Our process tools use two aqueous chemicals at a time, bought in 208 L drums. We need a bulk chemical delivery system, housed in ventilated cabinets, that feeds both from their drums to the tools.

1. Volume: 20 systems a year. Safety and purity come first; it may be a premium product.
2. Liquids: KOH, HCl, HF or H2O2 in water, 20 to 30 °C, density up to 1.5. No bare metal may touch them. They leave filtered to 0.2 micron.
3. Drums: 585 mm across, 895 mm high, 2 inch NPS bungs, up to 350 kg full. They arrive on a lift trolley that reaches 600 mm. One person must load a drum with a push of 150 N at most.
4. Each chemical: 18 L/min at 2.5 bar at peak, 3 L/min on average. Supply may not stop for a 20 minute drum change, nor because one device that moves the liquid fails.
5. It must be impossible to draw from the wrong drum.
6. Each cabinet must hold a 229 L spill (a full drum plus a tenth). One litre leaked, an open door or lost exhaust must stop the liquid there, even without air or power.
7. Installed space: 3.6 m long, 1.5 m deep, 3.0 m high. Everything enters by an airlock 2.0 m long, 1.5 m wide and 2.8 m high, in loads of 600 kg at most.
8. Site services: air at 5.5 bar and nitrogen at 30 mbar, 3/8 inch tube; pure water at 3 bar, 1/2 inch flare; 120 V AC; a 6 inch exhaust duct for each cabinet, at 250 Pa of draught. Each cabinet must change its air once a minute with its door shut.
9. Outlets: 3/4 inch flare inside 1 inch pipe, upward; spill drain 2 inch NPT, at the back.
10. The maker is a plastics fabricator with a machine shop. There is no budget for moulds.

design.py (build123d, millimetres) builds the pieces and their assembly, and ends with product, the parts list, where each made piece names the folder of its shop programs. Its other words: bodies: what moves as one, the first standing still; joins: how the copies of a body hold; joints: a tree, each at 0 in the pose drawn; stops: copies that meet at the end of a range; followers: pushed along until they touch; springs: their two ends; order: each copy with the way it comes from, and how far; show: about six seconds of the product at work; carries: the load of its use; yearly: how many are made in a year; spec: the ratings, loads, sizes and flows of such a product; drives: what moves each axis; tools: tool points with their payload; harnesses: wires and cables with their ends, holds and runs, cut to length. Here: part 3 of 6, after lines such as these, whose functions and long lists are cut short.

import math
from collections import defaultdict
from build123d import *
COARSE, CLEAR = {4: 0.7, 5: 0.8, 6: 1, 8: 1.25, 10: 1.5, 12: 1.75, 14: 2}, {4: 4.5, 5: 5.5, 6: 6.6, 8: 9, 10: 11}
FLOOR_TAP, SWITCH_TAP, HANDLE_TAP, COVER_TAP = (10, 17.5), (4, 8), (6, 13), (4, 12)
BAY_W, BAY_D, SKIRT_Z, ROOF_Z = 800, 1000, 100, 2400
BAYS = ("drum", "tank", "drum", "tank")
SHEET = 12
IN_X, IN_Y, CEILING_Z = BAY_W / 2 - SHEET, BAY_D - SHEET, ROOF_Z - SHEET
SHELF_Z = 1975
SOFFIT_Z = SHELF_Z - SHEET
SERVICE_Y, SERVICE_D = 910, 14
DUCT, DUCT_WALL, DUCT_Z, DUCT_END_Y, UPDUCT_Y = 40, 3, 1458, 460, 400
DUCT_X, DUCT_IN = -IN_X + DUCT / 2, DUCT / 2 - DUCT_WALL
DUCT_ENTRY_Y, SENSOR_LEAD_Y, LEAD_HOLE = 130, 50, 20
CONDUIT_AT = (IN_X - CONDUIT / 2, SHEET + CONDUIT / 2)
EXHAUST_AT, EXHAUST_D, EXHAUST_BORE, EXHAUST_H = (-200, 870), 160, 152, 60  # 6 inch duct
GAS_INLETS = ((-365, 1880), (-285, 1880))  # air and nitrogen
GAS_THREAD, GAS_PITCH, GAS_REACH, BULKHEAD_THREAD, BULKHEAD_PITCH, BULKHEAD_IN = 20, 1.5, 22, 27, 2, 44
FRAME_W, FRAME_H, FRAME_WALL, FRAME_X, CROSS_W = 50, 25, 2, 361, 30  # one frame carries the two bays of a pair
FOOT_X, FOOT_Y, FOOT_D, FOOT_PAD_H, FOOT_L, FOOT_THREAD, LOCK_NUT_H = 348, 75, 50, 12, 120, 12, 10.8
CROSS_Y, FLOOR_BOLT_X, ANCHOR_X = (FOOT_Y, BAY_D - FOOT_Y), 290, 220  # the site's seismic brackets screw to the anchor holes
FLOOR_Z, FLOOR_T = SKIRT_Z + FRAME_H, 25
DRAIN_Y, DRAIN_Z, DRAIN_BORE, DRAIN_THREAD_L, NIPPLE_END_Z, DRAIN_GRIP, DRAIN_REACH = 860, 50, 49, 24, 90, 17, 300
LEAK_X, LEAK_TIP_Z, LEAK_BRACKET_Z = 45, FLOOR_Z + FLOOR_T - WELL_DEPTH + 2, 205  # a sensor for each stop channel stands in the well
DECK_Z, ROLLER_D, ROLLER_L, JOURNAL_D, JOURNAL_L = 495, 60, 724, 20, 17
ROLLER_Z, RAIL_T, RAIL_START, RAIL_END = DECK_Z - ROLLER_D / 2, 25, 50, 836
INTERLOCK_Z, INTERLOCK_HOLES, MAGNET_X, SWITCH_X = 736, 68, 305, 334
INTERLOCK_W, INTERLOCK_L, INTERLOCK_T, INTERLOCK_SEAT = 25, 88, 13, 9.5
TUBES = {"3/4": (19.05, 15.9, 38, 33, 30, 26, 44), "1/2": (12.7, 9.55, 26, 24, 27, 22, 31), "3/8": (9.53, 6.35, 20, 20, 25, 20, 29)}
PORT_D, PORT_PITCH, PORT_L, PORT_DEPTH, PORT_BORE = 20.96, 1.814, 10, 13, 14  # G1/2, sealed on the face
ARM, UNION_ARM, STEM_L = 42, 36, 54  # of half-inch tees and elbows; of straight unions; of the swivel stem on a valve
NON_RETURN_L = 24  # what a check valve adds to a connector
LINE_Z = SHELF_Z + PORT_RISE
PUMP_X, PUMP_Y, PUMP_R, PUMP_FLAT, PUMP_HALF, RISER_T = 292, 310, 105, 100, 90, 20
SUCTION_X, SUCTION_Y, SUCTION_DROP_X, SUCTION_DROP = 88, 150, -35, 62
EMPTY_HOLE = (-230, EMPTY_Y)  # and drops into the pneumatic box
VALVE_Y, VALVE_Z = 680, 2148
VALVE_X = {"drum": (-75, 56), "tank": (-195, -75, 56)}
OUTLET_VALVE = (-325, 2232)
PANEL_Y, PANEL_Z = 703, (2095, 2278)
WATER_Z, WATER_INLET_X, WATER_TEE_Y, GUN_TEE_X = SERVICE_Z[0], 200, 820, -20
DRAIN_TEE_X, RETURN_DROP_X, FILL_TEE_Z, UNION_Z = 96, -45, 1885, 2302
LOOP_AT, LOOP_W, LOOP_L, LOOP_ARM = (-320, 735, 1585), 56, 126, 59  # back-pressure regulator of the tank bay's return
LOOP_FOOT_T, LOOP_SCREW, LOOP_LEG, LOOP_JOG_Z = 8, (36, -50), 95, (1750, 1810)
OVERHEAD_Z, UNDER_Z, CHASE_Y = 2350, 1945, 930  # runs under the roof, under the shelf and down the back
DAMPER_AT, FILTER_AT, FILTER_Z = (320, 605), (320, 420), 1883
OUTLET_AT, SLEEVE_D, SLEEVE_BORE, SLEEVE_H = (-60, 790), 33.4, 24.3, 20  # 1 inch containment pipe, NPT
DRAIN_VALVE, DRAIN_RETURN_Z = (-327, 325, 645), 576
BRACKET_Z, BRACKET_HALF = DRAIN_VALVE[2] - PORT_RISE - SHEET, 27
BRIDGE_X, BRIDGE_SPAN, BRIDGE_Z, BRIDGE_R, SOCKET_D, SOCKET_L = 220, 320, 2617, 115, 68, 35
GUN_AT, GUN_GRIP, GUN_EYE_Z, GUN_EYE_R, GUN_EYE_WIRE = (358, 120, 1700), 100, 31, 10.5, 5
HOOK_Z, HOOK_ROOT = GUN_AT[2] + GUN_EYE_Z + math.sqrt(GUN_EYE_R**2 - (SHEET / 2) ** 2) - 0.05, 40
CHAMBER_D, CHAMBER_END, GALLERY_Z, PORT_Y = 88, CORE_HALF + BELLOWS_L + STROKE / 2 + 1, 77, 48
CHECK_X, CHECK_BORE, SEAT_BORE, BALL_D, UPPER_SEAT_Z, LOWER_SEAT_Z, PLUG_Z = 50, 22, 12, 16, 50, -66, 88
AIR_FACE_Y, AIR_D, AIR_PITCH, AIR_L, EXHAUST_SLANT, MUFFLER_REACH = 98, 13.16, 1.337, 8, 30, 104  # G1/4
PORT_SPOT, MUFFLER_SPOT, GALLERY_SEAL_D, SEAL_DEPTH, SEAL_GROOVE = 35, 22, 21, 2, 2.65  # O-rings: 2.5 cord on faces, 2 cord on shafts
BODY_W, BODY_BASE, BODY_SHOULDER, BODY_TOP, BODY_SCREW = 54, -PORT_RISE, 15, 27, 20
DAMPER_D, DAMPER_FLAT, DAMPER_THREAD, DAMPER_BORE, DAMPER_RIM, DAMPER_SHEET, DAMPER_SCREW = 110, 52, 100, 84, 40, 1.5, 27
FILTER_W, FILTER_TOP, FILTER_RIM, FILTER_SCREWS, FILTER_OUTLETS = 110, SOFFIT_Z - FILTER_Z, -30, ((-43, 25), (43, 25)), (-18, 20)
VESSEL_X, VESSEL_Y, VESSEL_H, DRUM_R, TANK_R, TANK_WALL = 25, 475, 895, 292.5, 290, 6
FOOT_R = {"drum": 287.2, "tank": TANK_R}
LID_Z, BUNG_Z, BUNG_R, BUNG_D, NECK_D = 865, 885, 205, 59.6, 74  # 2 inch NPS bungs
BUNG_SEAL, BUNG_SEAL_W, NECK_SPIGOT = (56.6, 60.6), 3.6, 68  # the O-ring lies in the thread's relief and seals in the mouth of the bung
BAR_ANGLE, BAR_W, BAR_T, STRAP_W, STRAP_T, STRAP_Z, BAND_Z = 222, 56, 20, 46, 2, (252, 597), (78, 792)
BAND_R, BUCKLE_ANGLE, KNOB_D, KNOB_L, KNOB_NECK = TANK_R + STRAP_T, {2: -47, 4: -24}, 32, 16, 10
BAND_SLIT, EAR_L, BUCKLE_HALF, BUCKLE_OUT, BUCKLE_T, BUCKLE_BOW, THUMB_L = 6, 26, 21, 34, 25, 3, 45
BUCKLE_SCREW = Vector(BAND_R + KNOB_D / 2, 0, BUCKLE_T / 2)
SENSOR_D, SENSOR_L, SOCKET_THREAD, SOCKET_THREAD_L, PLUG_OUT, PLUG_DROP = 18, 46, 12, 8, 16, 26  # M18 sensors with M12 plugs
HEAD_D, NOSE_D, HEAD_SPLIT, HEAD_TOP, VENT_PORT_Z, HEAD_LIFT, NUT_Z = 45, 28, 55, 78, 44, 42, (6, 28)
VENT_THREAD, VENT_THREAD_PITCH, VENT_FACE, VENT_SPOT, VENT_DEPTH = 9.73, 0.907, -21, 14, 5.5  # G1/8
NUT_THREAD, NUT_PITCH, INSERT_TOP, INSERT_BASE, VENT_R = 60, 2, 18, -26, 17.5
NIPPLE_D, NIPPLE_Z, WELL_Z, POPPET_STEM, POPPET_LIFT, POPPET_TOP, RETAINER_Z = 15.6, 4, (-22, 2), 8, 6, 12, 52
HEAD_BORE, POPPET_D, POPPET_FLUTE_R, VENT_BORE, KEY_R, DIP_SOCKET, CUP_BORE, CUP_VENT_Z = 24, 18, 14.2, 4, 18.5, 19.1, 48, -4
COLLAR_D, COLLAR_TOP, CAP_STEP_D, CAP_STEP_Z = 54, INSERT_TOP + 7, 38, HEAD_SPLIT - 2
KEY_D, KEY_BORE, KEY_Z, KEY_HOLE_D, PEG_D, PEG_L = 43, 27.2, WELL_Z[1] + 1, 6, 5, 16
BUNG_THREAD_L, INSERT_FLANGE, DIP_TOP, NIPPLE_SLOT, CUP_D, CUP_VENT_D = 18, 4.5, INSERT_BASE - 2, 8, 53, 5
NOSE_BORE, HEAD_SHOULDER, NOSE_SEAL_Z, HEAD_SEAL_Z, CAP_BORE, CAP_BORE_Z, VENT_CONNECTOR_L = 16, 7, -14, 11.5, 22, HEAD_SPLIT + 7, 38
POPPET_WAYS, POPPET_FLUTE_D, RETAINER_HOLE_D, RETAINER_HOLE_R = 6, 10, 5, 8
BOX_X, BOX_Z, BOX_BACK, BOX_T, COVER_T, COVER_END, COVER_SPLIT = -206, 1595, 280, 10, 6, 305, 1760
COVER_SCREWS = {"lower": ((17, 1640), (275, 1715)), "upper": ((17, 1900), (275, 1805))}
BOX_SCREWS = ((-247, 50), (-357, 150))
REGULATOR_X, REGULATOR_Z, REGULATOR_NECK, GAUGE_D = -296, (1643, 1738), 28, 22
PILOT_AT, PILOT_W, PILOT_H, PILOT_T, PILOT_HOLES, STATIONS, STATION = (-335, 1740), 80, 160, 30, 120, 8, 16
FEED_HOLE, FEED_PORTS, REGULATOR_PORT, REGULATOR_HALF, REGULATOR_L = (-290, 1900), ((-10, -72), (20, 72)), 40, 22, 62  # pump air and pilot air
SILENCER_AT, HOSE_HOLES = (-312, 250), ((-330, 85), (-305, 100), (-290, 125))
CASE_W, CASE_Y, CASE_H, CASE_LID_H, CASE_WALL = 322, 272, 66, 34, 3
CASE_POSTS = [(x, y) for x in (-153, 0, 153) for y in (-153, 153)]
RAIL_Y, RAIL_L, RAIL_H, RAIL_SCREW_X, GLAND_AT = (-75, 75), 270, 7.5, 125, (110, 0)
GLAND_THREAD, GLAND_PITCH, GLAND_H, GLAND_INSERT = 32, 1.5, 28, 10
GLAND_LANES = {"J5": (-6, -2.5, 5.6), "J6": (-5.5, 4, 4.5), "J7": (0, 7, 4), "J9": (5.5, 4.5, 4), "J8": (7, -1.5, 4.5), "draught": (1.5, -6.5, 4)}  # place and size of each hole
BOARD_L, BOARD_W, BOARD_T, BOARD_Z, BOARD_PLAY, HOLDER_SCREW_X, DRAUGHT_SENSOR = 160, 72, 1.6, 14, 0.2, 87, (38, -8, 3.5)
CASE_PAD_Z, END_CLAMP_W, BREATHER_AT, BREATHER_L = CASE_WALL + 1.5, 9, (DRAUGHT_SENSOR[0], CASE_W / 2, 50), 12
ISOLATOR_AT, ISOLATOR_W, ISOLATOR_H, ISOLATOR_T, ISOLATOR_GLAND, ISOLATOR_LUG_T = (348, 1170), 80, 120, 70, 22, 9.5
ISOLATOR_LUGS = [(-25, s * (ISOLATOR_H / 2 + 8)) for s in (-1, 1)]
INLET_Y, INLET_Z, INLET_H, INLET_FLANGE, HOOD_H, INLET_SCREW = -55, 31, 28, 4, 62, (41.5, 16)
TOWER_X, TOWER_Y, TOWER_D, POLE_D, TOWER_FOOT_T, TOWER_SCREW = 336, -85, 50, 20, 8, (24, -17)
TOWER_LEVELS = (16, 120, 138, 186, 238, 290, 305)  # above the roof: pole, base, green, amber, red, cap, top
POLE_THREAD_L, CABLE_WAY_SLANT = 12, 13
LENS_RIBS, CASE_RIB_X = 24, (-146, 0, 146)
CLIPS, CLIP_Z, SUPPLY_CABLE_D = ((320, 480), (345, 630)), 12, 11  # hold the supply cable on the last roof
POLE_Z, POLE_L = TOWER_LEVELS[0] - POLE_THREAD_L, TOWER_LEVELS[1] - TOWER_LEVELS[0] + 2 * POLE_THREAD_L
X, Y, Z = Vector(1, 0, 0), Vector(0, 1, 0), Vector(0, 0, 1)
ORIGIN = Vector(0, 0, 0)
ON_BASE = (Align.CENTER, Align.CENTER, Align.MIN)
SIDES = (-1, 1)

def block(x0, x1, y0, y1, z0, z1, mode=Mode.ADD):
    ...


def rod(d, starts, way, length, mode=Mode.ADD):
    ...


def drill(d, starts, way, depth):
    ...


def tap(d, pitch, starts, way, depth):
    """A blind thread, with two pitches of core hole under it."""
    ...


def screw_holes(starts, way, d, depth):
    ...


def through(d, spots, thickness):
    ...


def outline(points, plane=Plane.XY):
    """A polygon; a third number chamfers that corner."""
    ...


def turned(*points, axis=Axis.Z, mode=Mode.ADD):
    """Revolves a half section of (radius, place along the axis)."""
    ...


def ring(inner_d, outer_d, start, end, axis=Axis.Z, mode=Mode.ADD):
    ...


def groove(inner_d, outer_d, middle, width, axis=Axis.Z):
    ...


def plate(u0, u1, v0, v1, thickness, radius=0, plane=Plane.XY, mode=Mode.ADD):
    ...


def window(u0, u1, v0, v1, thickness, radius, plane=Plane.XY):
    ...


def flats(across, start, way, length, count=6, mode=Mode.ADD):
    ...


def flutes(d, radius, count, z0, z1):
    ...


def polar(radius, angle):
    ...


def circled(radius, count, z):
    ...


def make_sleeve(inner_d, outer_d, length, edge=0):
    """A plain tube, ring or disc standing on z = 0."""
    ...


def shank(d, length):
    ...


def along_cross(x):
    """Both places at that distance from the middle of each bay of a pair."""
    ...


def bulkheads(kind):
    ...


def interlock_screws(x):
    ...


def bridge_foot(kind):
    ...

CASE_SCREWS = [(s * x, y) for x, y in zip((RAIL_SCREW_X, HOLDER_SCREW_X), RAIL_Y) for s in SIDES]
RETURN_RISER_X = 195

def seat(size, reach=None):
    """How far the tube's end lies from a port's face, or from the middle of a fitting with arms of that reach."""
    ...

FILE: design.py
def make_tank_strap():
    with BuildPart() as part:
        ring(2 * TANK_R, 2 * BAND_R, 0, STRAP_W)
    return part.part


def make_clamp_band():
    """It carries the sensor bar; its ends are bent out along x as ears."""
    with BuildPart() as part:
        with BuildSketch() as section:
            for radius, width, mode in ((BAND_R, BAND_SLIT + 2 * STRAP_T, Mode.ADD), (TANK_R, BAND_SLIT, Mode.SUBTRACT)):
                Circle(radius, mode=mode)
                Rectangle(BAND_R + EAR_L, width, align=(Align.MIN, Align.CENTER), mode=mode)
            fillet([v for v in section.vertices() if TANK_R < v.X < BAND_R], STRAP_T)
            fillet([v for v in section.vertices() if 0 < v.X < TANK_R], 2 * STRAP_T)
        extrude(amount=STRAP_W)
        drill(CLEAR[8], (BUCKLE_SCREW.X, -BUCKLE_HALF, STRAP_W / 2), Y, 2 * BUCKLE_HALF)
    return part.part


def make_band_buckle():  # a leg is welded behind each ear of the band; the bow between them bends as the screw draws them together
    tip, half = BAND_R + BUCKLE_OUT, BAND_SLIT / 2 + STRAP_T
    with BuildPart() as part:
        plate(0, tip, -BUCKLE_HALF, BUCKLE_HALF, BUCKLE_T, 8)
        window(0, tip - BUCKLE_BOW, -half, half, BUCKLE_T, 4.5)
        drill(2 * BAND_R, ORIGIN, Z, BUCKLE_T)
        fillet(part.edges().filter_by(Axis.Z).group_by(Axis.X)[1], STRAP_T + 0.5)
        drill(CLEAR[8], BUCKLE_SCREW, -Y, BUCKLE_HALF)
        drill(8, BUCKLE_SCREW, Y, BUCKLE_HALF)
    return part.part


def make_thumb_screw():
    with BuildPart() as part:
        shank(8, THUMB_L)
        turned((0, 0), (8, 0), (8, KNOB_NECK), (KNOB_D / 2, KNOB_NECK, 2), (KNOB_D / 2, KNOB_NECK + KNOB_L, 3), (0, KNOB_NECK + KNOB_L))
        flutes(9, KNOB_D / 2 + 2, 7, KNOB_NECK, KNOB_NECK + KNOB_L)
    return part.part


def make_level_sensor():
    with BuildPart() as part:
        rod(SENSOR_D, ORIGIN, Z, SENSOR_L)
        flats(24, Z * BAR_T, Z, 8)
        rod(SOCKET_THREAD, Z * SENSOR_L, Z, SOCKET_THREAD_L)
    return part.part


def make_sensor_plug():
    with BuildPart() as part:
        rod(16, ORIGIN, Z, PLUG_OUT + 7)
        rod(13, Z * PLUG_OUT, -Y, PLUG_DROP - 8)
        rod(9, Z * PLUG_OUT, -Y, PLUG_DROP)
        drill(SOCKET_THREAD, ORIGIN, Z, SOCKET_THREAD_L + 0.5)
    return part.part


def make_bung_insert(code):  # its key holes also vent the vessel
    (floor, step), cup = WELL_Z, CUP_BORE / 2 + 0.04
    with BuildPart() as part:
        turned((DIP_SOCKET / 2, INSERT_BASE - 22, 0.5), (13, INSERT_BASE - 22, 0.5), (13, INSERT_BASE), (cup, INSERT_BASE, 0.5), (cup, -BUNG_THREAD_L), (BUNG_D / 2, -BUNG_THREAD_L, 1.4), (BUNG_D / 2, 0),
               (36, 0), (36, INSERT_FLANGE), (NUT_THREAD / 2, INSERT_FLANGE), (NUT_THREAD / 2, INSERT_TOP, 1), (HEAD_D / 2, INSERT_TOP, 1), (HEAD_D / 2, step), (NOSE_D / 2, step, 1),
               (NOSE_D / 2, floor), (NIPPLE_D / 2, floor), (NIPPLE_D / 2, NIPPLE_Z), (SEAT_BORE / 2, NIPPLE_Z), (SEAT_BORE / 2, DIP_TOP), (DIP_SOCKET / 2, DIP_TOP))
        groove(BUNG_SEAL[0], BUNG_D, -BUNG_SEAL_W / 2, BUNG_SEAL_W)
        groove(NUT_THREAD - 3, NUT_THREAD, INSERT_FLANGE + 1.5, 3)
        block(-NOSE_BORE / 2, NOSE_BORE / 2, -NIPPLE_SLOT / 2, NIPPLE_SLOT / 2, NIPPLE_Z - POPPET_LIFT, NIPPLE_Z, Mode.SUBTRACT)
        drill(KEY_HOLE_D, [(*polar(KEY_R, angle), step) for angle in code], -Z, step - INSERT_BASE)
    return part.part


def make_dip_tube():
    return make_sleeve(TUBES["3/4"][1], TUBES["3/4"][0], DIP_L)


def make_foam_cup():  # returning liquid sheds its gas here and runs down in one stream
    with BuildPart() as part:
        turned((CUP_BORE / 2, 8, 0.5), (CUP_D / 2, 8), (CUP_D / 2, -10), (17.5, -22), (17.5, -30), (15.5, -30), (15.5, -21), (CUP_BORE / 2, -9))
        drill(CUP_VENT_D, (-CUP_D, 0, CUP_VENT_Z), X, 2 * CUP_D)
    return part.part


def make_head_body():
    nose, pilot, step, seat_z = NOSE_D / 2 - 0.05, HEAD_D / 2 - 0.05, CAP_STEP_D / 2 - 0.05, NIPPLE_Z - POPPET_LIFT
    with BuildPart() as part:
        turned((NOSE_BORE / 2, -21, 0.5), (nose - 1, -21), (nose, -19), (nose, HEAD_SHOULDER), (pilot, HEAD_SHOULDER, 0.5), (pilot, INSERT_TOP),
               (COLLAR_D / 2, INSERT_TOP), (COLLAR_D / 2, COLLAR_TOP), (HEAD_D / 2, COLLAR_TOP), (HEAD_D / 2, CAP_STEP_Z), (step, CAP_STEP_Z), (step, HEAD_SPLIT, 0.5),
               (14, HEAD_SPLIT), (14, RETAINER_Z), (HEAD_BORE / 2, RETAINER_Z), (HEAD_BORE / 2, seat_z), (NOSE_BORE / 2, seat_z))
        groove(NOSE_D - 3, NOSE_D, NOSE_SEAL_Z, SEAL_GROOVE)
        groove(HEAD_D - 3, HEAD_D, HEAD_SEAL_Z, SEAL_GROOVE)
        ring(KEY_BORE - 0.2, NOSE_D, KEY_Z - 0.15, HEAD_SHOULDER, mode=Mode.SUBTRACT)  # seat of the key ring
        drill(VENT_BORE, (-VENT_R, 0, HEAD_SHOULDER), Z, VENT_PORT_Z - HEAD_SHOULDER)
        drill(VENT_SPOT, (VENT_FACE, 0, VENT_PORT_Z), -X, 5)
        tap(VENT_THREAD, VENT_THREAD_PITCH, (VENT_FACE, 0, VENT_PORT_Z), X, VENT_DEPTH)
    return part.part


def make_head_cap():
    with BuildPart() as part:
        ring(0, HEAD_D, CAP_STEP_Z, HEAD_TOP)
        fillet(part.edges().sort_by(Axis.Z)[-1], 8)
        drill(CAP_STEP_D, Z * CAP_STEP_Z, Z, HEAD_SPLIT - CAP_STEP_Z)
        tap(PORT_D, PORT_PITCH, Z * HEAD_TOP, -Z, PORT_DEPTH)
        drill(CAP_BORE, Z * HEAD_SPLIT, Z, CAP_BORE_Z - HEAD_SPLIT)
    return part.part


def make_key_ring(code):
    """Snaps onto the head's nose. On a wrong drum its pegs hold the head 15 high: the nut is 3 short of its thread and the poppet stays shut."""
    with BuildPart() as part:
        turned((KEY_BORE / 2, KEY_Z), (KEY_D / 2, KEY_Z), (KEY_D / 2, HEAD_SHOULDER - 1), (VENT_R - 2, HEAD_SHOULDER - 1), (VENT_R - 2, HEAD_SHOULDER), (KEY_BORE / 2, HEAD_SHOULDER, 0.8))
        rod(PEG_D, [(*polar(KEY_R, angle), KEY_Z) for angle in code], -Z, PEG_L)
    return part.part


def make_ring_nut():
    with BuildPart() as part:
        turned((NUT_THREAD / 2, NUT_Z[0]), (37, NUT_Z[0], 0.5), (37, NUT_Z[1], 3), (HEAD_D / 2 + 0.1, NUT_Z[1]), (HEAD_D / 2 + 0.1, COLLAR_TOP, 0.5), (NUT_THREAD / 2, COLLAR_TOP))
        flutes(12, 40, 12, *NUT_Z)
    return part.part


def make_poppet():
    stem, guide = POPPET_STEM / 2 - 0.1, HEAD_BORE / 2 - 0.1
    with BuildPart() as part:
        turned((0, NIPPLE_Z), (POPPET_D / 2, NIPPLE_Z), (POPPET_D / 2, POPPET_TOP - 4), (guide, POPPET_TOP - 4), (guide, POPPET_TOP), (stem, POPPET_TOP), (stem, RETAINER_Z + 9, 0.5), (0, RETAINER_Z + 9))
        flutes(POPPET_FLUTE_D, POPPET_FLUTE_R, POPPET_WAYS, NIPPLE_Z, POPPET_TOP)
    return part.part


def make_spring_retainer():
    with BuildPart() as part:
        turned((POPPET_STEM / 2, RETAINER_Z), (14.04, RETAINER_Z, 0.5), (14.04, HEAD_SPLIT), (POPPET_STEM / 2, HEAD_SPLIT))
        drill(RETAINER_HOLE_D, circled(RETAINER_HOLE_R, POPPET_WAYS, RETAINER_Z), Z, HEAD_SPLIT - RETAINER_Z)
    return part.part


def make_vent_connector():
    with BuildPart() as part:
        rod(VENT_THREAD, ORIGIN, -Z, 4)
        rod(12, ORIGIN, Z, VENT_CONNECTOR_L)
        flats(16, Z * VENT_CONNECTOR_L, -Z, 18, 12)
        drill(VENT_BORE, -Z * 4, Z, VENT_CONNECTOR_L + 4)
    return part.part


# Pneumatic box


def make_box_end(front):
    with BuildPart() as part:
        plate(-IN_X, BOX_X, BOX_Z, SOFFIT_Z, BOX_T)
        if front:
            through(REGULATOR_NECK + 0.5, [(REGULATOR_X, z) for z in REGULATOR_Z], BOX_T)
        else:
            through(CLEAR[5], PILOT_SCREWS, BOX_T)
            through(8, [FEED_HOLE], BOX_T)
        screw_holes([(BOX_X, screws[not front][1], BOX_T / 2) for screws in COVER_SCREWS.values()], -X, *COVER_TAP)
    return part.part


PILOT_SCREWS = [(PILOT_AT[0], PILOT_AT[1] + s * PILOT_HOLES / 2) for s in SIDES]


def make_box_deck(top):
    with BuildPart() as part:
        plate(-IN_X, BOX_X, SHEET + BOX_T, BOX_BACK - BOX_T, BOX_T)
        if top:
            through(5, BOX_SCREWS, BOX_T)
            through(4, [EMPTY_HOLE], BOX_T)
        else:
            through(AIR_D, [SILENCER_AT], BOX_T)
            through(LEAD_HOLE, [*HOSE_HOLES, (DUCT_X, SENSOR_LEAD_Y)], BOX_T)
    return part.part


def make_box_cover(which):
    low, high = (BOX_Z, COVER_SPLIT - 3) if which == "lower" else (COVER_SPLIT + 3, SOFFIT_Z - 1)
    with BuildPart() as part:
        plate(SHEET + 1, COVER_END, low, high, COVER_T)
        chamfer(part.edges().filter_by(Axis.Z).group_by(Axis.X)[-1], 14)
        through(CLEAR[4], COVER_SCREWS[which], COVER_T)
    return part.part


def make_regulator_body():
    with BuildPart() as part:
        plate(-REGULATOR_HALF, REGULATOR_HALF, -REGULATOR_HALF, REGULATOR_HALF, REGULATOR_L - BOX_T, 5, Plane.XY.offset(-REGULATOR_L))
        rod(REGULATOR_NECK, -Z * BOX_T, Z, BOX_T + 20)
        rod(GAUGE_D, ORIGIN, Z, 65)
        with Locations((0, 0, 65)), PolarLocations(8.5, 7, -45, 315):
            Box(3, 0.6, 0.6, mode=Mode.SUBTRACT)
        block(-0.5, 0.5, -2, 6, 65, 65.5)
        # Push-in ports: the supply passes through from side to side, the outlet is at the back
        drill(8, (-REGULATOR_HALF, 0, -REGULATOR_PORT), X, 14)
        drill(8, (REGULATOR_HALF, 0, -REGULATOR_PORT), -X, 14)
        drill(8, -Z * REGULATOR_L, Z, 14)
    return part.part


def make_regulator_knob():
    with BuildPart() as part:
        turned((GAUGE_D / 2 + 0.05, 20), (17, 20), (17, 61), (14.5, 66), (GAUGE_D / 2 + 0.05, 66))
        flutes(3, 17.6, 12, 30, 66)
    return part.part


def make_panel_nut():
    with BuildPart() as part:
        ring(REGULATOR_NECK, 40, 0, 19)
        flutes(4, 21, 8, 0, 19)
    return part.part


def make_pilot_manifold():
    with BuildPart() as part:
        plate(-PILOT_W / 2, PILOT_W / 2, -PILOT_H / 2, PILOT_H / 2, PILOT_T, 3)
        with Locations(Z * PILOT_T), GridLocations(0, STATION, 1, STATIONS):
            Box(PILOT_W - 4, STATION - 1, 45, align=ON_BASE)
        for i in range(STATIONS):
            drill(8 if i < 2 else 4, (PILOT_W / 2, station_z(i) - PILOT_AT[1], PILOT_T / 2), -X, 12)
        drill(8, [(u, v, PILOT_T) for u, v in FEED_PORTS], -Z, 12)
        drill(5, [(0, s * PILOT_HOLES / 2, 0) for s in SIDES], Z, 12)
    return part.part


# Roof box


def case_shell(height, floor_z):
    half = CASE_W / 2
    plate(-half, half, -half, half, height, 6)
    window(CASE_WALL - half, half - CASE_WALL, CASE_WALL - half, half - CASE_WALL, height - CASE_WALL, 3, Plane.XY.offset(floor_z))
    rod(15, [(x, y, 0) for x, y in CASE_POSTS], Z, height)
    with Locations(*[(x, s * half) for x in CASE_RIB_X for s in SIDES]):
        Box(10, 3, height, align=ON_BASE)


def case_tongue(z, mode):
    """The base's tongue presses into the gasket that is foamed into the lid's groove."""
    with BuildSketch(Plane.XY.offset(z)) as sketch:
        RectangleRounded(CASE_W - 2, CASE_W - 2, 5)
        RectangleRounded(CASE_W - 4, CASE_W - 4, 4, mode=Mode.SUBTRACT)
    extrude(sketch.sketch, 2, mode=mode)


INLET_SCREWS = [(s * INLET_SCREW[0], t * INLET_SCREW[1]) for s in SIDES for t in SIDES]  # size 10B: four M4 on 83 x 32


def make_case_base():
    half = CASE_W / 2
    with BuildPart() as part:
        case_shell(CASE_H, CASE_WALL)
        case_tongue(CASE_H, Mode.ADD)
        rod(16, [(*at, 0) for at in CASE_SCREWS], Z, CASE_PAD_Z)
        through(CLEAR[4], CASE_SCREWS, CASE_PAD_Z)
        # Breather with a hose barb: the room's pressure for the draught sensor
        flats(14, BREATHER_AT, Y, 6)
        rod(7, BREATHER_AT, -Y, BREATHER_L)
        drill(2.5, Vector(BREATHER_AT) + Y * 6, -Y, BREATHER_L + 6)
        through(GLAND_THREAD + 0.5, [GLAND_AT], CASE_WALL)
        for s in SIDES:
            block(s * (half - CASE_WALL), s * half, INLET_Y - 32, INLET_Y + 32, INLET_Z - 17, INLET_Z + 17, Mode.SUBTRACT)
            screws = [(s * half, INLET_Y + s * u, INLET_Z + v) for u, v in INLET_SCREWS]
            rod(10, screws, -X * s, 9)
            drill(4, screws, -X * s, 9)
        drill(6, [(x, y, CASE_H) for x, y in CASE_POSTS], -Z, 16)
    return part.part


def make_case_lid():
    with BuildPart() as part:
        case_shell(CASE_LID_H, 0)
        case_tongue(0, Mode.SUBTRACT)
        through(9.5, CASE_POSTS, CASE_LID_H)
    return part.part


def make_lid_screw():
    with BuildPart() as part:
        turned((0, -CASE_LID_H - 12), (3, -CASE_LID_H - 12), (3, 2 - CASE_LID_H), (4.5, 2 - CASE_LID_H), (4.5, 0), (6, 0), (5, 10), (0, 10))
        block(-6, 6, -0.8, 0.8, 8, 10, Mode.SUBTRACT)
    return part.part


def make_din_rail():  # EN 60715, 35 x 7.5
    half = [(13.5, 0), (13.5, RAIL_H - 1), (17.5, RAIL_H - 1), (17.5, RAIL_H), (12.5, RAIL_H), (12.5, 1)]
    with BuildPart() as part:
        extrude(outline(half + [(-y, z) for y, z in reversed(half)], Plane.YZ), RAIL_L / 2, both=True)
        through(CLEAR[4], [(s * RAIL_SCREW_X, 0) for s in SIDES], 1)
    return part.part


def rail_foot(width):
    for s in SIDES:
        extrude(outline([(s * y, z) for y, z in ((17.5, 0), (17.5, -1), (16.7, -1), (16.7, -3), (17.5, -5.5), (19, -5.5), (19, 0))], Plane.YZ), width / 2, both=True)


def make_rail_unit(width, height, poles):
    with BuildPart() as part:
        block(-width / 2, width / 2, -45, 45, 0, height - 16)
        block(-width / 2, width / 2, -22.5, 22.5, 0, height)
        rail_foot(width)
        for s in SIDES:
            drill(3.5, [(width * ((i + 0.5) / poles - 0.5), s * 45, height - 26) for i in range(poles)], -Y * s, 8)
    return part.part


def make_end_clamp():
    with BuildPart() as part:
        block(-END_CLAMP_W / 2, END_CLAMP_W / 2, -22, 22, 0, 28)
        rail_foot(END_CLAMP_W)
        rod(6, Z * 28, Z, 2)
        block(-0.5, 0.5, -3, 3, 29, 30, Mode.SUBTRACT)
    return part.part


def make_terminal_strip():
    width = RAIL_UNITS["Terminal strip"][0]
    with BuildPart() as part:
        add(make_rail_unit(*RAIL_UNITS["Terminal strip"]))
        add(Pos((width + END_CLAMP_W) / 2, 0, 0) * make_end_clamp())
    return part.part


def make_board_holder():
    """The board lies on a ledge between four walls, under four snap arms."""
    long, wide, top = BOARD_L / 2 + BOARD_PLAY, BOARD_W / 2 + BOARD_PLAY, BOARD_Z + BOARD_T + BOARD_PLAY
    arm = [(wide, 2), (wide + 1.5, 2), (wide + 1.5, top + 2.5), (wide, top + 2.5), (wide - 0.8, top + 0.5), (wide - 0.8, top), (wide, top)]
    with BuildPart() as part:
        plate(-long - 2, long + 2, -wide - 2, wide + 2, top + 1)
        window(-long, long, -wide, wide, top, 0, Plane.XY.offset(BOARD_Z))
        window(1.7 - long, long - 1.7, 1.7 - wide, wide - 1.7, top, 0, Plane.XY.offset(2))
        for x, s in ((t * BOARD_L / 4, s) for t in SIDES for s in SIDES):
            block(x - 7, x + 7, s * (wide - 2), s * (wide + 2), 2, top + 1, Mode.SUBTRACT)
            extrude(outline([(s * y, z) for y, z in arm], Plane.YZ.offset(x)), 6, both=True)
        plate(-HOLDER_SCREW_X - 8, HOLDER_SCREW_X + 8, -wide, wide, 1, 4)
        through(CLEAR[4], [(s * HOLDER_SCREW_X, 0) for s in SIDES], 1)
    return part.part


def make_io_board():
    with BuildPart() as part:
        plate(-BOARD_L / 2, BOARD_L / 2, -BOARD_W / 2, BOARD_W / 2, BOARD_T)
    return part.part


def make_roof_gland():
    with BuildPart() as part:
        rod(GLAND_THREAD, ORIGIN, -Z, SHEET + CASE_WALL)
        flats(36, ORIGIN, Z, 6)
        turned((0, 6), (17, 6), (17, GLAND_H - 6), (13, GLAND_H), (0, GLAND_H))
        drill(24, Z * (GLAND_H - GLAND_INSERT), -Z, 50)
        for x, y, d in GLAND_LANES.values():
            through(d, [(x, y)], GLAND_H)
    return part.part

def contacts(sockets, way):
    """Ten poles and the two leading earth contacts at the mating face; way points at the other half."""
    face = Plane(Z * INLET_H, x_dir=X, z_dir=way)
    poles = [Vector(9 * i, 5 * s, INLET_H) for i in range(-2, 3) for s in SIDES]
    if sockets:
        plate(-28, 28, -13, 13, 12, 2, face)
        drill(2.6, poles + [Vector(s * 25, 0, INLET_H) for s in SIDES], way, 12)
    else:
        window(-28.2, 28.2, -13.2, 13.2, -12.2, 2, face)
        rod(2.5, [pole - way * 12.2 for pole in poles], way, 9)
        rod(2.5, [Vector(s * 25, 0, INLET_H) - way * 12.2 for s in SIDES], way, 11.5)


def make_connector_housing(sockets):
    """Bulkhead housing of a size 10B heavy-duty connector, with its locking lever."""
    with BuildPart() as part:
        plate(-46.5, 46.5, -21.5, 21.5, INLET_FLANGE, 4)
        plate(-36.5, 36.5, -21.5, 21.5, INLET_H, 5)
        for s in SIDES:
            extrude(outline([(8, 12), (8, INLET_H + 14), (-6, INLET_H + 14), (-54, INLET_H + 2), (-54, INLET_H - 10), (-6, 12)], Plane.XZ.offset(-s * 21.5)), 2.5, dir=Y * s)
            rod(8, (0, s * 24, 18), Y * s, 2)
        rod(9, (-51, -24, INLET_H - 4), Y, 48)
        through(CLEAR[4], INLET_SCREWS, INLET_FLANGE)
        contacts(sockets, Z)
    return part.part


HOOD_GLAND = Vector(36.5, 0, INLET_H + HOOD_H - 22)
GLAND_L = 40


def make_connector_hood(sockets):
    with BuildPart() as part:
        plate(-36.5, 36.5, -21.5, 21.5, HOOD_H, 5, Plane.XY.offset(INLET_H))
        fillet(part.edges().group_by(Axis.Z)[-1], 4)
        flats(33, HOOD_GLAND, X, 8)
        rod(28, HOOD_GLAND, X, GLAND_L)
        flats(32, HOOD_GLAND + X * 16, X, 18)
        contacts(sockets, -Z)
    return part.part


def make_cable_clip():
    with BuildPart() as part:
        plate(-14, 14, -14, 14, 3, 3)
        block(-4, 4, -5, 5, 0, CLIP_Z)
        rod(SUPPLY_CABLE_D + 6, (0, -5, CLIP_Z), Y, 10)
        drill(SUPPLY_CABLE_D, (0, -5, CLIP_Z), Y, 10)
        block(-4, 4, -5, 5, CLIP_Z, 2 * CLIP_Z, Mode.SUBTRACT)
    return part.part


def make_main_isolator():
    half = ISOLATOR_H / 2
    with BuildPart() as part:
        plate(-ISOLATOR_W / 2, ISOLATOR_W / 2, -half, half, ISOLATOR_T, 6)
        # Fixing lugs, glands, and the handle with its padlock hole
        for x, y in ISOLATOR_LUGS:
            plate(x - 8, x + 8, y - 10, y + 10, ISOLATOR_LUG_T, 2)
        through(CLEAR[4], ISOLATOR_LUGS, ISOLATOR_LUG_T)
        for s in SIDES:
            flats(22, (0, s * half, ISOLATOR_T / 3), Y * s, ISOLATOR_GLAND)
        rod(56, Z * ISOLATOR_T, Z, 4)
        plate(-6, 6, -26, 26, 14, 4, Plane.XY.offset(ISOLATOR_T + 4))
        drill(7, (-6, 16, ISOLATOR_T + 11), X, 12)
    return part.part


# Signal tower, from the roof's edge


def make_tower_bracket():
    with BuildPart() as part:
        extrude(outline([(-37, 0), (37, 0), (37, -24), (0, -39), (-37, -24)], Plane.XZ), TOWER_FOOT_T, dir=-Y)
        fillet(part.edges().filter_by(Axis.Y), 6)
        extrude(outline([(-TOWER_FOOT_T, -1), (-TOWER_FOOT_T, -33), (-30, -28), (TOWER_Y, -2), (TOWER_Y, 6), (-40, 6)], Plane.YZ), 14, both=True)
        rod(66, (0, TOWER_Y, -2), Z, 11)
        rod(58, (0, TOWER_Y, 0), Z, TOWER_LEVELS[0])
        drill(POLE_D, (0, TOWER_Y, POLE_Z), Z, TOWER_LEVELS[0])
        drill(CLEAR[5], [(s * TOWER_SCREW[0], 0, TOWER_SCREW[1]) for s in SIDES], -Y, TOWER_FOOT_T)
        drill(8, (0, 2, TOWER_SCREW[1]), Vector(0, *polar(1, 180 - CABLE_WAY_SLANT)), 93)  # cable way
    return part.part


def make_tower_body():
    _, base, green, _, _, cap, top = TOWER_LEVELS
    r = TOWER_D / 2
    with BuildPart() as part:
        turned((POLE_D / 2, base), (r - 2, base), (r, base + 2), (r, green), (10, green), (10, cap), (r, cap), (r, top - 2), (r - 2, top), (0, top), (0, base + POLE_THREAD_L), (POLE_D / 2, base + POLE_THREAD_L))
    return part.part


def make_tower_lens(level):
    with BuildPart() as part:
        ring(20, TOWER_D, TOWER_LEVELS[level], TOWER_LEVELS[level + 1])
        chamfer(part.edges().filter_by(GeomType.CIRCLE).group_by(SortBy.RADIUS)[-1], 0.8)
        flutes(4, TOWER_D / 2 + 1.5, LENS_RIBS, TOWER_LEVELS[level] + 6, TOWER_LEVELS[level + 1] - 6)
    return part.part


# Runs of tube, in the bay where each begins

PUMP_Z = {-1: SHELF_Z + RISER_T + PUMP_FLAT, 1: SHELF_Z + PUMP_FLAT}
BIG, SMALL, IN_ARM = seat("3/4"), seat("1/2"), seat("1/2", ARM)
FACE = BODY_W / 2
BRANCH_Z = {s: VALVE_Z + s * (FACE + STEM_L) for s in SIDES}
FILL_X = bridge_foot("tank")[0]
FLUSH_X, RETURN_X = VALVE_X["tank"][:2], VALVE_X["tank"][2]
FILTER_SIDE = FILTER_AT[0] - FILTER_W / 2
MAIN_Y, BLEED_Y = (FILTER_AT[1] + y for y in FILTER_OUTLETS)
BULKHEAD_Y = BAY_D - seat("1/2", BULKHEAD_IN)
OUTLET_Z = ROOF_Z + SLEEVE_H + UNION_ARM
CROSSING_Z = 1920


def flush_route(x):
    z = PUMP_Z[-1] - GALLERY_Z
    return "1/2", (x, VALVE_Y, VALVE_Z - FACE - SMALL - NON_RETURN_L), (x, VALVE_Y, z), (x, 440, z), (-PUMP_X, 440, z), (-PUMP_X, PUMP_Y + PORT_Y + SMALL, z)


def loop_leg(side, top):
    """From a port of the back-pressure regulator out, and up to that height."""
    x, y, z = LOOP_AT
    return [(x, y + side * seat("1/2", LOOP_ARM), z), (x, y + side * LOOP_LEG, z), (x, y + side * LOOP_LEG, top)]


OVER_VALVE = [(OUTLET_VALVE[0], VALVE_Y, OUTLET_VALVE[1] + FACE + BIG), (OUTLET_VALVE[0], VALVE_Y, OVERHEAD_Z)]
OFF_FILTER = [(FILTER_SIDE - SMALL, BLEED_Y, FILTER_Z), (RETURN_RISER_X, BLEED_Y, FILTER_Z)]
TO_DRAIN_VALVE = [(DRAIN_VALVE[0], CHASE_Y, DRAIN_VALVE[2]), (DRAIN_VALVE[0], DRAIN_VALVE[1] + FACE + SMALL, DRAIN_VALVE[2])]
ROUTES = {
    "Left suction tube": ("3/4", (-SUCTION_X - FACE - BIG, SUCTION_Y, LINE_Z), (-190, SUCTION_Y, LINE_Z), (-PUMP_X, SUCTION_Y, PUMP_Z[-1] - GALLERY_Z), (-PUMP_X, PUMP_Y - PORT_Y - BIG - NON_RETURN_L, PUMP_Z[-1] - GALLERY_Z)),
    "Right suction tube": ("3/4", (SUCTION_X + FACE + BIG, SUCTION_Y, LINE_Z), (PUMP_X, SUCTION_Y, LINE_Z), (PUMP_X, PUMP_Y - PORT_Y - BIG - NON_RETURN_L, LINE_Z)),
    "Left delivery tube": ("3/4", (-PUMP_X, PUMP_Y + PORT_Y + BIG, PUMP_Z[-1] + GALLERY_Z), (-PUMP_X, 445, PUMP_Z[-1] + GALLERY_Z), (-PUMP_X, DAMPER_AT[1], LINE_Z), (DAMPER_AT[0] - DAMPER_FLAT - BIG, DAMPER_AT[1], LINE_Z)),
    "Right delivery tube": ("3/4", (PUMP_X, PUMP_Y + PORT_Y + BIG, PUMP_Z[1] + GALLERY_Z), (PUMP_X, 460, PUMP_Z[1] + GALLERY_Z), (DAMPER_AT[0], 460, LINE_Z), (DAMPER_AT[0], DAMPER_AT[1] - DAMPER_FLAT - BIG, LINE_Z)),
    "Filter inlet tube": ("3/4", (*DAMPER_AT, SHELF_Z - BIG), (*DAMPER_AT, FILTER_Z), (FILTER_AT[0], FILTER_AT[1] + FILTER_W / 2 + BIG, FILTER_Z)),
    "Filter outlet tube": ("3/4", (FILTER_SIDE - BIG, MAIN_Y, FILTER_Z), (195, MAIN_Y, FILTER_Z), (130, MAIN_Y, UNDER_Z), (OUTLET_VALVE[0], MAIN_Y, UNDER_Z), (OUTLET_VALVE[0], VALVE_Y, UNDER_Z),
                           (OUTLET_VALVE[0], VALVE_Y, OUTLET_VALVE[1] - FACE - BIG)),
    "Transfer tube": ("3/4", *OVER_VALVE, (BRIDGE_X, VALVE_Y, OVERHEAD_Z), (BRIDGE_X, VALVE_Y, BRIDGE_Z, BRIDGE_R), (BRIDGE_X + BRIDGE_SPAN, VALVE_Y, BRIDGE_Z, BRIDGE_R),
                      (BRIDGE_X + BRIDGE_SPAN, VALVE_Y, UNION_Z + seat("3/4", UNION_ARM))),
    "Supply tube": ("3/4", *OVER_VALVE, (*OUTLET_AT, OVERHEAD_Z), (*OUTLET_AT, OUTLET_Z - seat("3/4", UNION_ARM))),
    "Fill tube": ("1/2", (FILL_X, VALVE_Y, UNION_Z - seat("1/2", UNION_ARM)), (FILL_X, VALVE_Y, FILL_TEE_Z + IN_ARM)),
    "Tank drop tube": ("1/2", (FILL_X + IN_ARM, VALVE_Y, FILL_TEE_Z), (VESSEL_X, VALVE_Y, FILL_TEE_Z), (VESSEL_X, VESSEL_Y + BUNG_R, DECK_Z + BUNG_Z + HEAD_TOP + SMALL)),
    "Return feed tube": ("1/2", *OFF_FILTER, (RETURN_RISER_X, VALVE_Y, UNDER_Z - 10), (RETURN_RISER_X, VALVE_Y, BRANCH_Z[1]), (DRAIN_TEE_X + IN_ARM, VALVE_Y, BRANCH_Z[1])),
    "Return tube": ("1/2", (RETURN_X - IN_ARM, VALVE_Y, BRANCH_Z[-1]), (RETURN_DROP_X, VALVE_Y, BRANCH_Z[-1]), (RETURN_DROP_X, VALVE_Y, UNDER_Z - 10), *loop_leg(1, UNDER_Z - 10)[::-1]),
    "Regulator outlet tube": ("1/2", *loop_leg(-1, LOOP_JOG_Z[0]), (FILL_X, VALVE_Y, LOOP_JOG_Z[1]), (FILL_X, VALVE_Y, FILL_TEE_Z - IN_ARM)),
    "Drum bay drain tube": ("1/2", *OFF_FILTER, (RETURN_RISER_X, CHASE_Y, FILTER_Z), (DRAIN_VALVE[0], CHASE_Y, FILTER_Z), *TO_DRAIN_VALVE),
    "Tank bay drain tube": ("1/2", (DRAIN_TEE_X, VALVE_Y, BRANCH_Z[1] - IN_ARM), (DRAIN_TEE_X, VALVE_Y, CROSSING_Z), (DRAIN_TEE_X, CHASE_Y, CROSSING_Z), (DRAIN_VALVE[0], CHASE_Y, CROSSING_Z), *TO_DRAIN_VALVE),
    "Waste tube": ("1/2", (DRAIN_VALVE[0], DRAIN_VALVE[1] - FACE - SMALL, DRAIN_VALVE[2]), (DRAIN_VALVE[0], 238, DRAIN_VALVE[2], 24), (DRAIN_VALVE[0], 238, DRAIN_RETURN_Z, 24), (DRAIN_VALVE[0], BULKHEAD_Y, DRAIN_RETURN_Z)),
    "Water inlet tube": ("1/2", (WATER_INLET_X, BULKHEAD_Y, WATER_Z), (WATER_INLET_X, WATER_TEE_Y + IN_ARM, WATER_Z)),
    "Water feed tube": ("1/2", (WATER_INLET_X, WATER_TEE_Y - IN_ARM, WATER_Z), (WATER_INLET_X, VALVE_Y, WATER_Z), (GUN_TEE_X + IN_ARM, VALVE_Y, WATER_Z)),
    "Water header tube": ("1/2", (WATER_INLET_X - IN_ARM, WATER_TEE_Y, WATER_Z), (120, WATER_TEE_Y, WATER_Z), (30, SERVICE_Y, WATER_Z), (FLUSH_X[1] - BAY_W, SERVICE_Y, WATER_Z), (FLUSH_X[1] - BAY_W, VALVE_Y, WATER_Z),
                          (FLUSH_X[1] - BAY_W, VALVE_Y, BRANCH_Z[1] + IN_ARM)),
    "Water link tube": ("1/2", (FLUSH_X[1] - IN_ARM, VALVE_Y, WATER_Z), (FLUSH_X[0] + IN_ARM, VALVE_Y, WATER_Z)),
    "Water drop tube": ("1/2", (FLUSH_X[0], VALVE_Y, WATER_Z - IN_ARM), (FLUSH_X[0], VALVE_Y, VALVE_Z + FACE + SMALL)),
    "Drum pump flush tube": flush_route(FLUSH_X[1]),
    "Left flush tube": flush_route(FLUSH_X[0]),
    "Right flush tube": (*flush_route(FLUSH_X[1])[:3], (FLUSH_X[1], 560, PUMP_Z[-1] - GALLERY_Z), (FLUSH_X[1], 430, LINE_Z), (PUMP_X, 430, LINE_Z), (PUMP_X, PUMP_Y + PORT_Y + SMALL, LINE_Z)),
    "Gun valve tube": ("1/2", (GUN_TEE_X, VALVE_Y, BRANCH_Z[1] - IN_ARM), (GUN_TEE_X, VALVE_Y, BRANCH_Z[-1]), (RETURN_X - IN_ARM, VALVE_Y, BRANCH_Z[-1])),
}

# Units on the roof box's rail: width, height, terminals a side
RAIL_UNITS = {"Circuit breaker": (35, 68, 2), "Power supply": (53, 55, 4), "Safety relay": (35, 60, 6), "Terminal strip": (36, 46, 6)}


# Where each copy goes, in the order of assembly

places, bodies = defaultdict(list), defaultdict(list, frame=[])
joins, joints, stops, drives, springs, followers, harnesses, order = ([] for _ in range(8))
CONNECTORS = {"3/4": "Large connector", "1/2": "Small connector", "3/8": "Gun hose connector", "suction": "Suction check valve", "water": "Water check valve"}


def facing(at, way, x_dir=None):
    return Location(Plane(at, x_dir=x_dir, z_dir=way))


def frontal(y, x=0, z=0):
    """A flat piece upright, its underside at y and its top toward the viewer."""
    return facing((x, y, z), -Y, X)


def sideways(x):
    return facing((x, 0, 0), X, Y)


def join(kind, copy, *others):
    joins.extend([copy, other, kind] for other in others)


class Unit:
    """A sub-assembly: where it stands, the body that it moves with, and its steps."""

    def __init__(self, at, body, steps):
        self.at, self.body, self.steps = at, body, steps

    def aside(self, at=Location(), body=None):
        return Unit(self.at * at, body or self.body, [])

    def within(self, at=Location(), body=None):
        return Unit(self.at * at, body or self.body, self.steps)

    def point(self, at):
        return [round(v, 3) for v in (self.at * Pos(Vector(at))).position]

    def way(self, along):
        return [round(v, 5) for v in (self.at * Pos(Vector(along))).position - self.at.position]

    def copy(self, piece, at=Location(), body=None):
        places[piece].append(self.at * at)
        name = f"{piece}-{len(places[piece])}"
        if (body or self.body) != "frame":
            bodies[body or self.body].append(name)
        return name

    def step(self, names, *moves):
        """The moves lead from the place outward; a tube has none, as it is threaded in."""
        if len(moves) == 1:
            self.steps.append({"put": names, "from": self.way(moves[0].normalized()), "travel": round(moves[0].length)})
        else:
            self.steps.append({"put": names, "path": [self.way(move) for move in moves]} if moves else {"put": names, "in_place": "threaded"})

    def put(self, piece, at, *moves, body=None):
        names = [self.copy(piece, one, body) for one in (at if isinstance(at, list) else [at])]
        self.step(names, *moves)
        return names if isinstance(at, list) else names[0]

    def fit(self, unit, name, *moves):
        self.steps.append({"group": name, "steps": unit.steps})
        self.step(["@" + name], *moves)

    def joint(self, name, kind, at, axis, **more):
        joints.append({"name": name, "type": kind, "on": self.body, "moves": name, "at": self.point(at), "axis": self.way(axis), **more})

    def spring(self, copy, start, end):
        """Also a bellows, diaphragm or coiled hose, which stretches between two bodies."""
        springs.append({"copy": copy, "from": [start[0], self.point(start[1])], "to": [end[0], self.point(end[1])]})

    def connector(self, size, face, way):
        return self.put(CONNECTORS[size], facing(face, way), way * 40)

    def tube(self, piece, *fittings, shift=ORIGIN):
        join("clamp", self.put(piece, Pos(Vector(ROUTES[piece][1]) + shift)), *fittings)


def stop(joint, at, *between):
    stops.append({"joint": joint, "at": at, "between": list(between)})


HERE = Location()
SHELVES = {"drum": "Pump shelf", "tank": "Twin pump shelf"}


def build_frame(base):
    """About the middle of a pair."""
    sides = base.put("Frame side", [Pos(x, BAY_D / 2, SKIRT_Z) * Rot(0, 0, 90) for x, _ in along_cross(FRAME_X)], Z * 40)
    for cross in base.put("Frame cross", [Pos(0, y, SKIRT_Z) for y in CROSS_Y], Z * 40):
        join("weld", cross, *sides)
    base.put("Levelling foot", [Pos(x, y, 0) for x, _ in along_cross(FOOT_X) for y in CROSS_Y], Z * -50)


def build_shell(bay, number, kind):
    floor = bay.put("Sump floor", Pos(0, 0, FLOOR_Z), Z * 40)
    join("weld", bay.put("Drain nipple", Pos(0, DRAIN_Y, NIPPLE_END_Z), Z * -60), floor)
    back = bay.put(f"{kind.capitalize()} bay back wall", frontal(BAY_D), Y * 30)
    left, right = (bay.put(f"{hand} {'end' if number == end else 'party'} wall", sideways(x), X * s * 30) for hand, s, x, end in (("Left", -1, -BAY_W / 2, 1), ("Right", 1, IN_X, len(BAYS))))
    join("weld", floor, back, left, right)
    join("weld", back, left, right)
    join("weld", bay.put("Leak sensor bracket", Pos(0, 0, LEAK_BRACKET_Z), Y * -BAY_D), back)
    beside = [sideways(-IN_X), sideways(IN_X - RAIL_T)]
    rails = bay.put("Roller rail", beside, Y * -BAY_D)
    for rail, wall, strip in zip(rails, (left, right), bay.put("Bearing strip", beside, Z * 60, Y * -BAY_D)):
        join("weld", rail, wall, floor)
        join("rests", strip, rail)
    join("weld", bay.put("Back stop", frontal(VESSEL_Y + FOOT_R[kind] + RAIL_T), Y * -BAY_D), *rails)
    shelf = bay.put(SHELVES[kind], Pos(0, 0, SOFFIT_Z), Y * -BAY_D)
    join("weld", shelf, left, right, back)
    join("weld", bay.put("Pump riser", Pos(-PUMP_X, PUMP_Y, SHELF_Z), Z * 450), shelf)
    join("weld", bay.put("Valve panel", frontal(PANEL_Y + SHEET), Z * 320), left, right)
    join("weld", bay.put("Cable conduit", Pos(*CONDUIT_AT, 0), Y * -60), right, shelf)
    join("weld", bay.put("Drain valve bracket", Pos(*DRAIN_VALVE[:2], BRACKET_Z), X * 10, Y * -400), left)
    join("weld", bay.put("Wall duct", facing((DUCT_X, SHEET, DUCT_Z), Y, X), Y * -500), left)
    join("weld", bay.put("Rising duct", Pos(DUCT_X, UPDUCT_Y, DUCT_Z + DUCT / 2), Y * -500), left)
    join("weld", bay.put("Gun hook", frontal(GUN_AT[1] + SHEET / 2, GUN_AT[0], HOOK_Z), X * -60, Y * -150), right)
    if kind == "tank":
        join("weld", bay.put("Regulator pad", Pos(0, *LOOP_AT[1:]) * sideways(-IN_X), X * 60, Y * -BAY_D), left)
    build_deck(bay, number, kind)
    front = bay.put("Front wall", frontal(SHEET), Y * -30)
    join("weld", front, floor, left, right, shelf)
    roof = bay.put(f"{kind.capitalize()} bay roof", Pos(0, 0, CEILING_Z), Z * 30)
    join("weld", roof, front, back, left, right)
    join("weld", bay.put("Exhaust collar", Pos(*EXHAUST_AT, CEILING_Z), Z * 30), roof)
    if kind == "tank":
        join("weld", bay.put("Outlet sleeve", Pos(*OUTLET_AT, CEILING_Z), Z * 80), roof)
    bay.put("Gas bulkhead", [facing((x, BAY_D, z), Y) for x, z in GAS_INLETS], Y * 40)
    bay.put("Leak sensor", [Pos(s * LEAK_X, DRAIN_Y, LEAK_TIP_Z) for s in SIDES], Z * 450, Y * -BAY_D)
    bay.put("Door switch", facing((SWITCH_X, SHEET, INTERLOCK_Z), Y, X), Y * 10, X * -50, Y * -50)
    bay.put("Small screw", [facing((x, SHEET + INTERLOCK_SEAT, z), Y) for x, z in interlock_screws(SWITCH_X)], Y * 25, X * -50, Y * -80)
    return bay.put("Flare bulkhead", [facing((x, BAY_D, z), Y) for x, z in bulkheads(kind)], Y * 70)
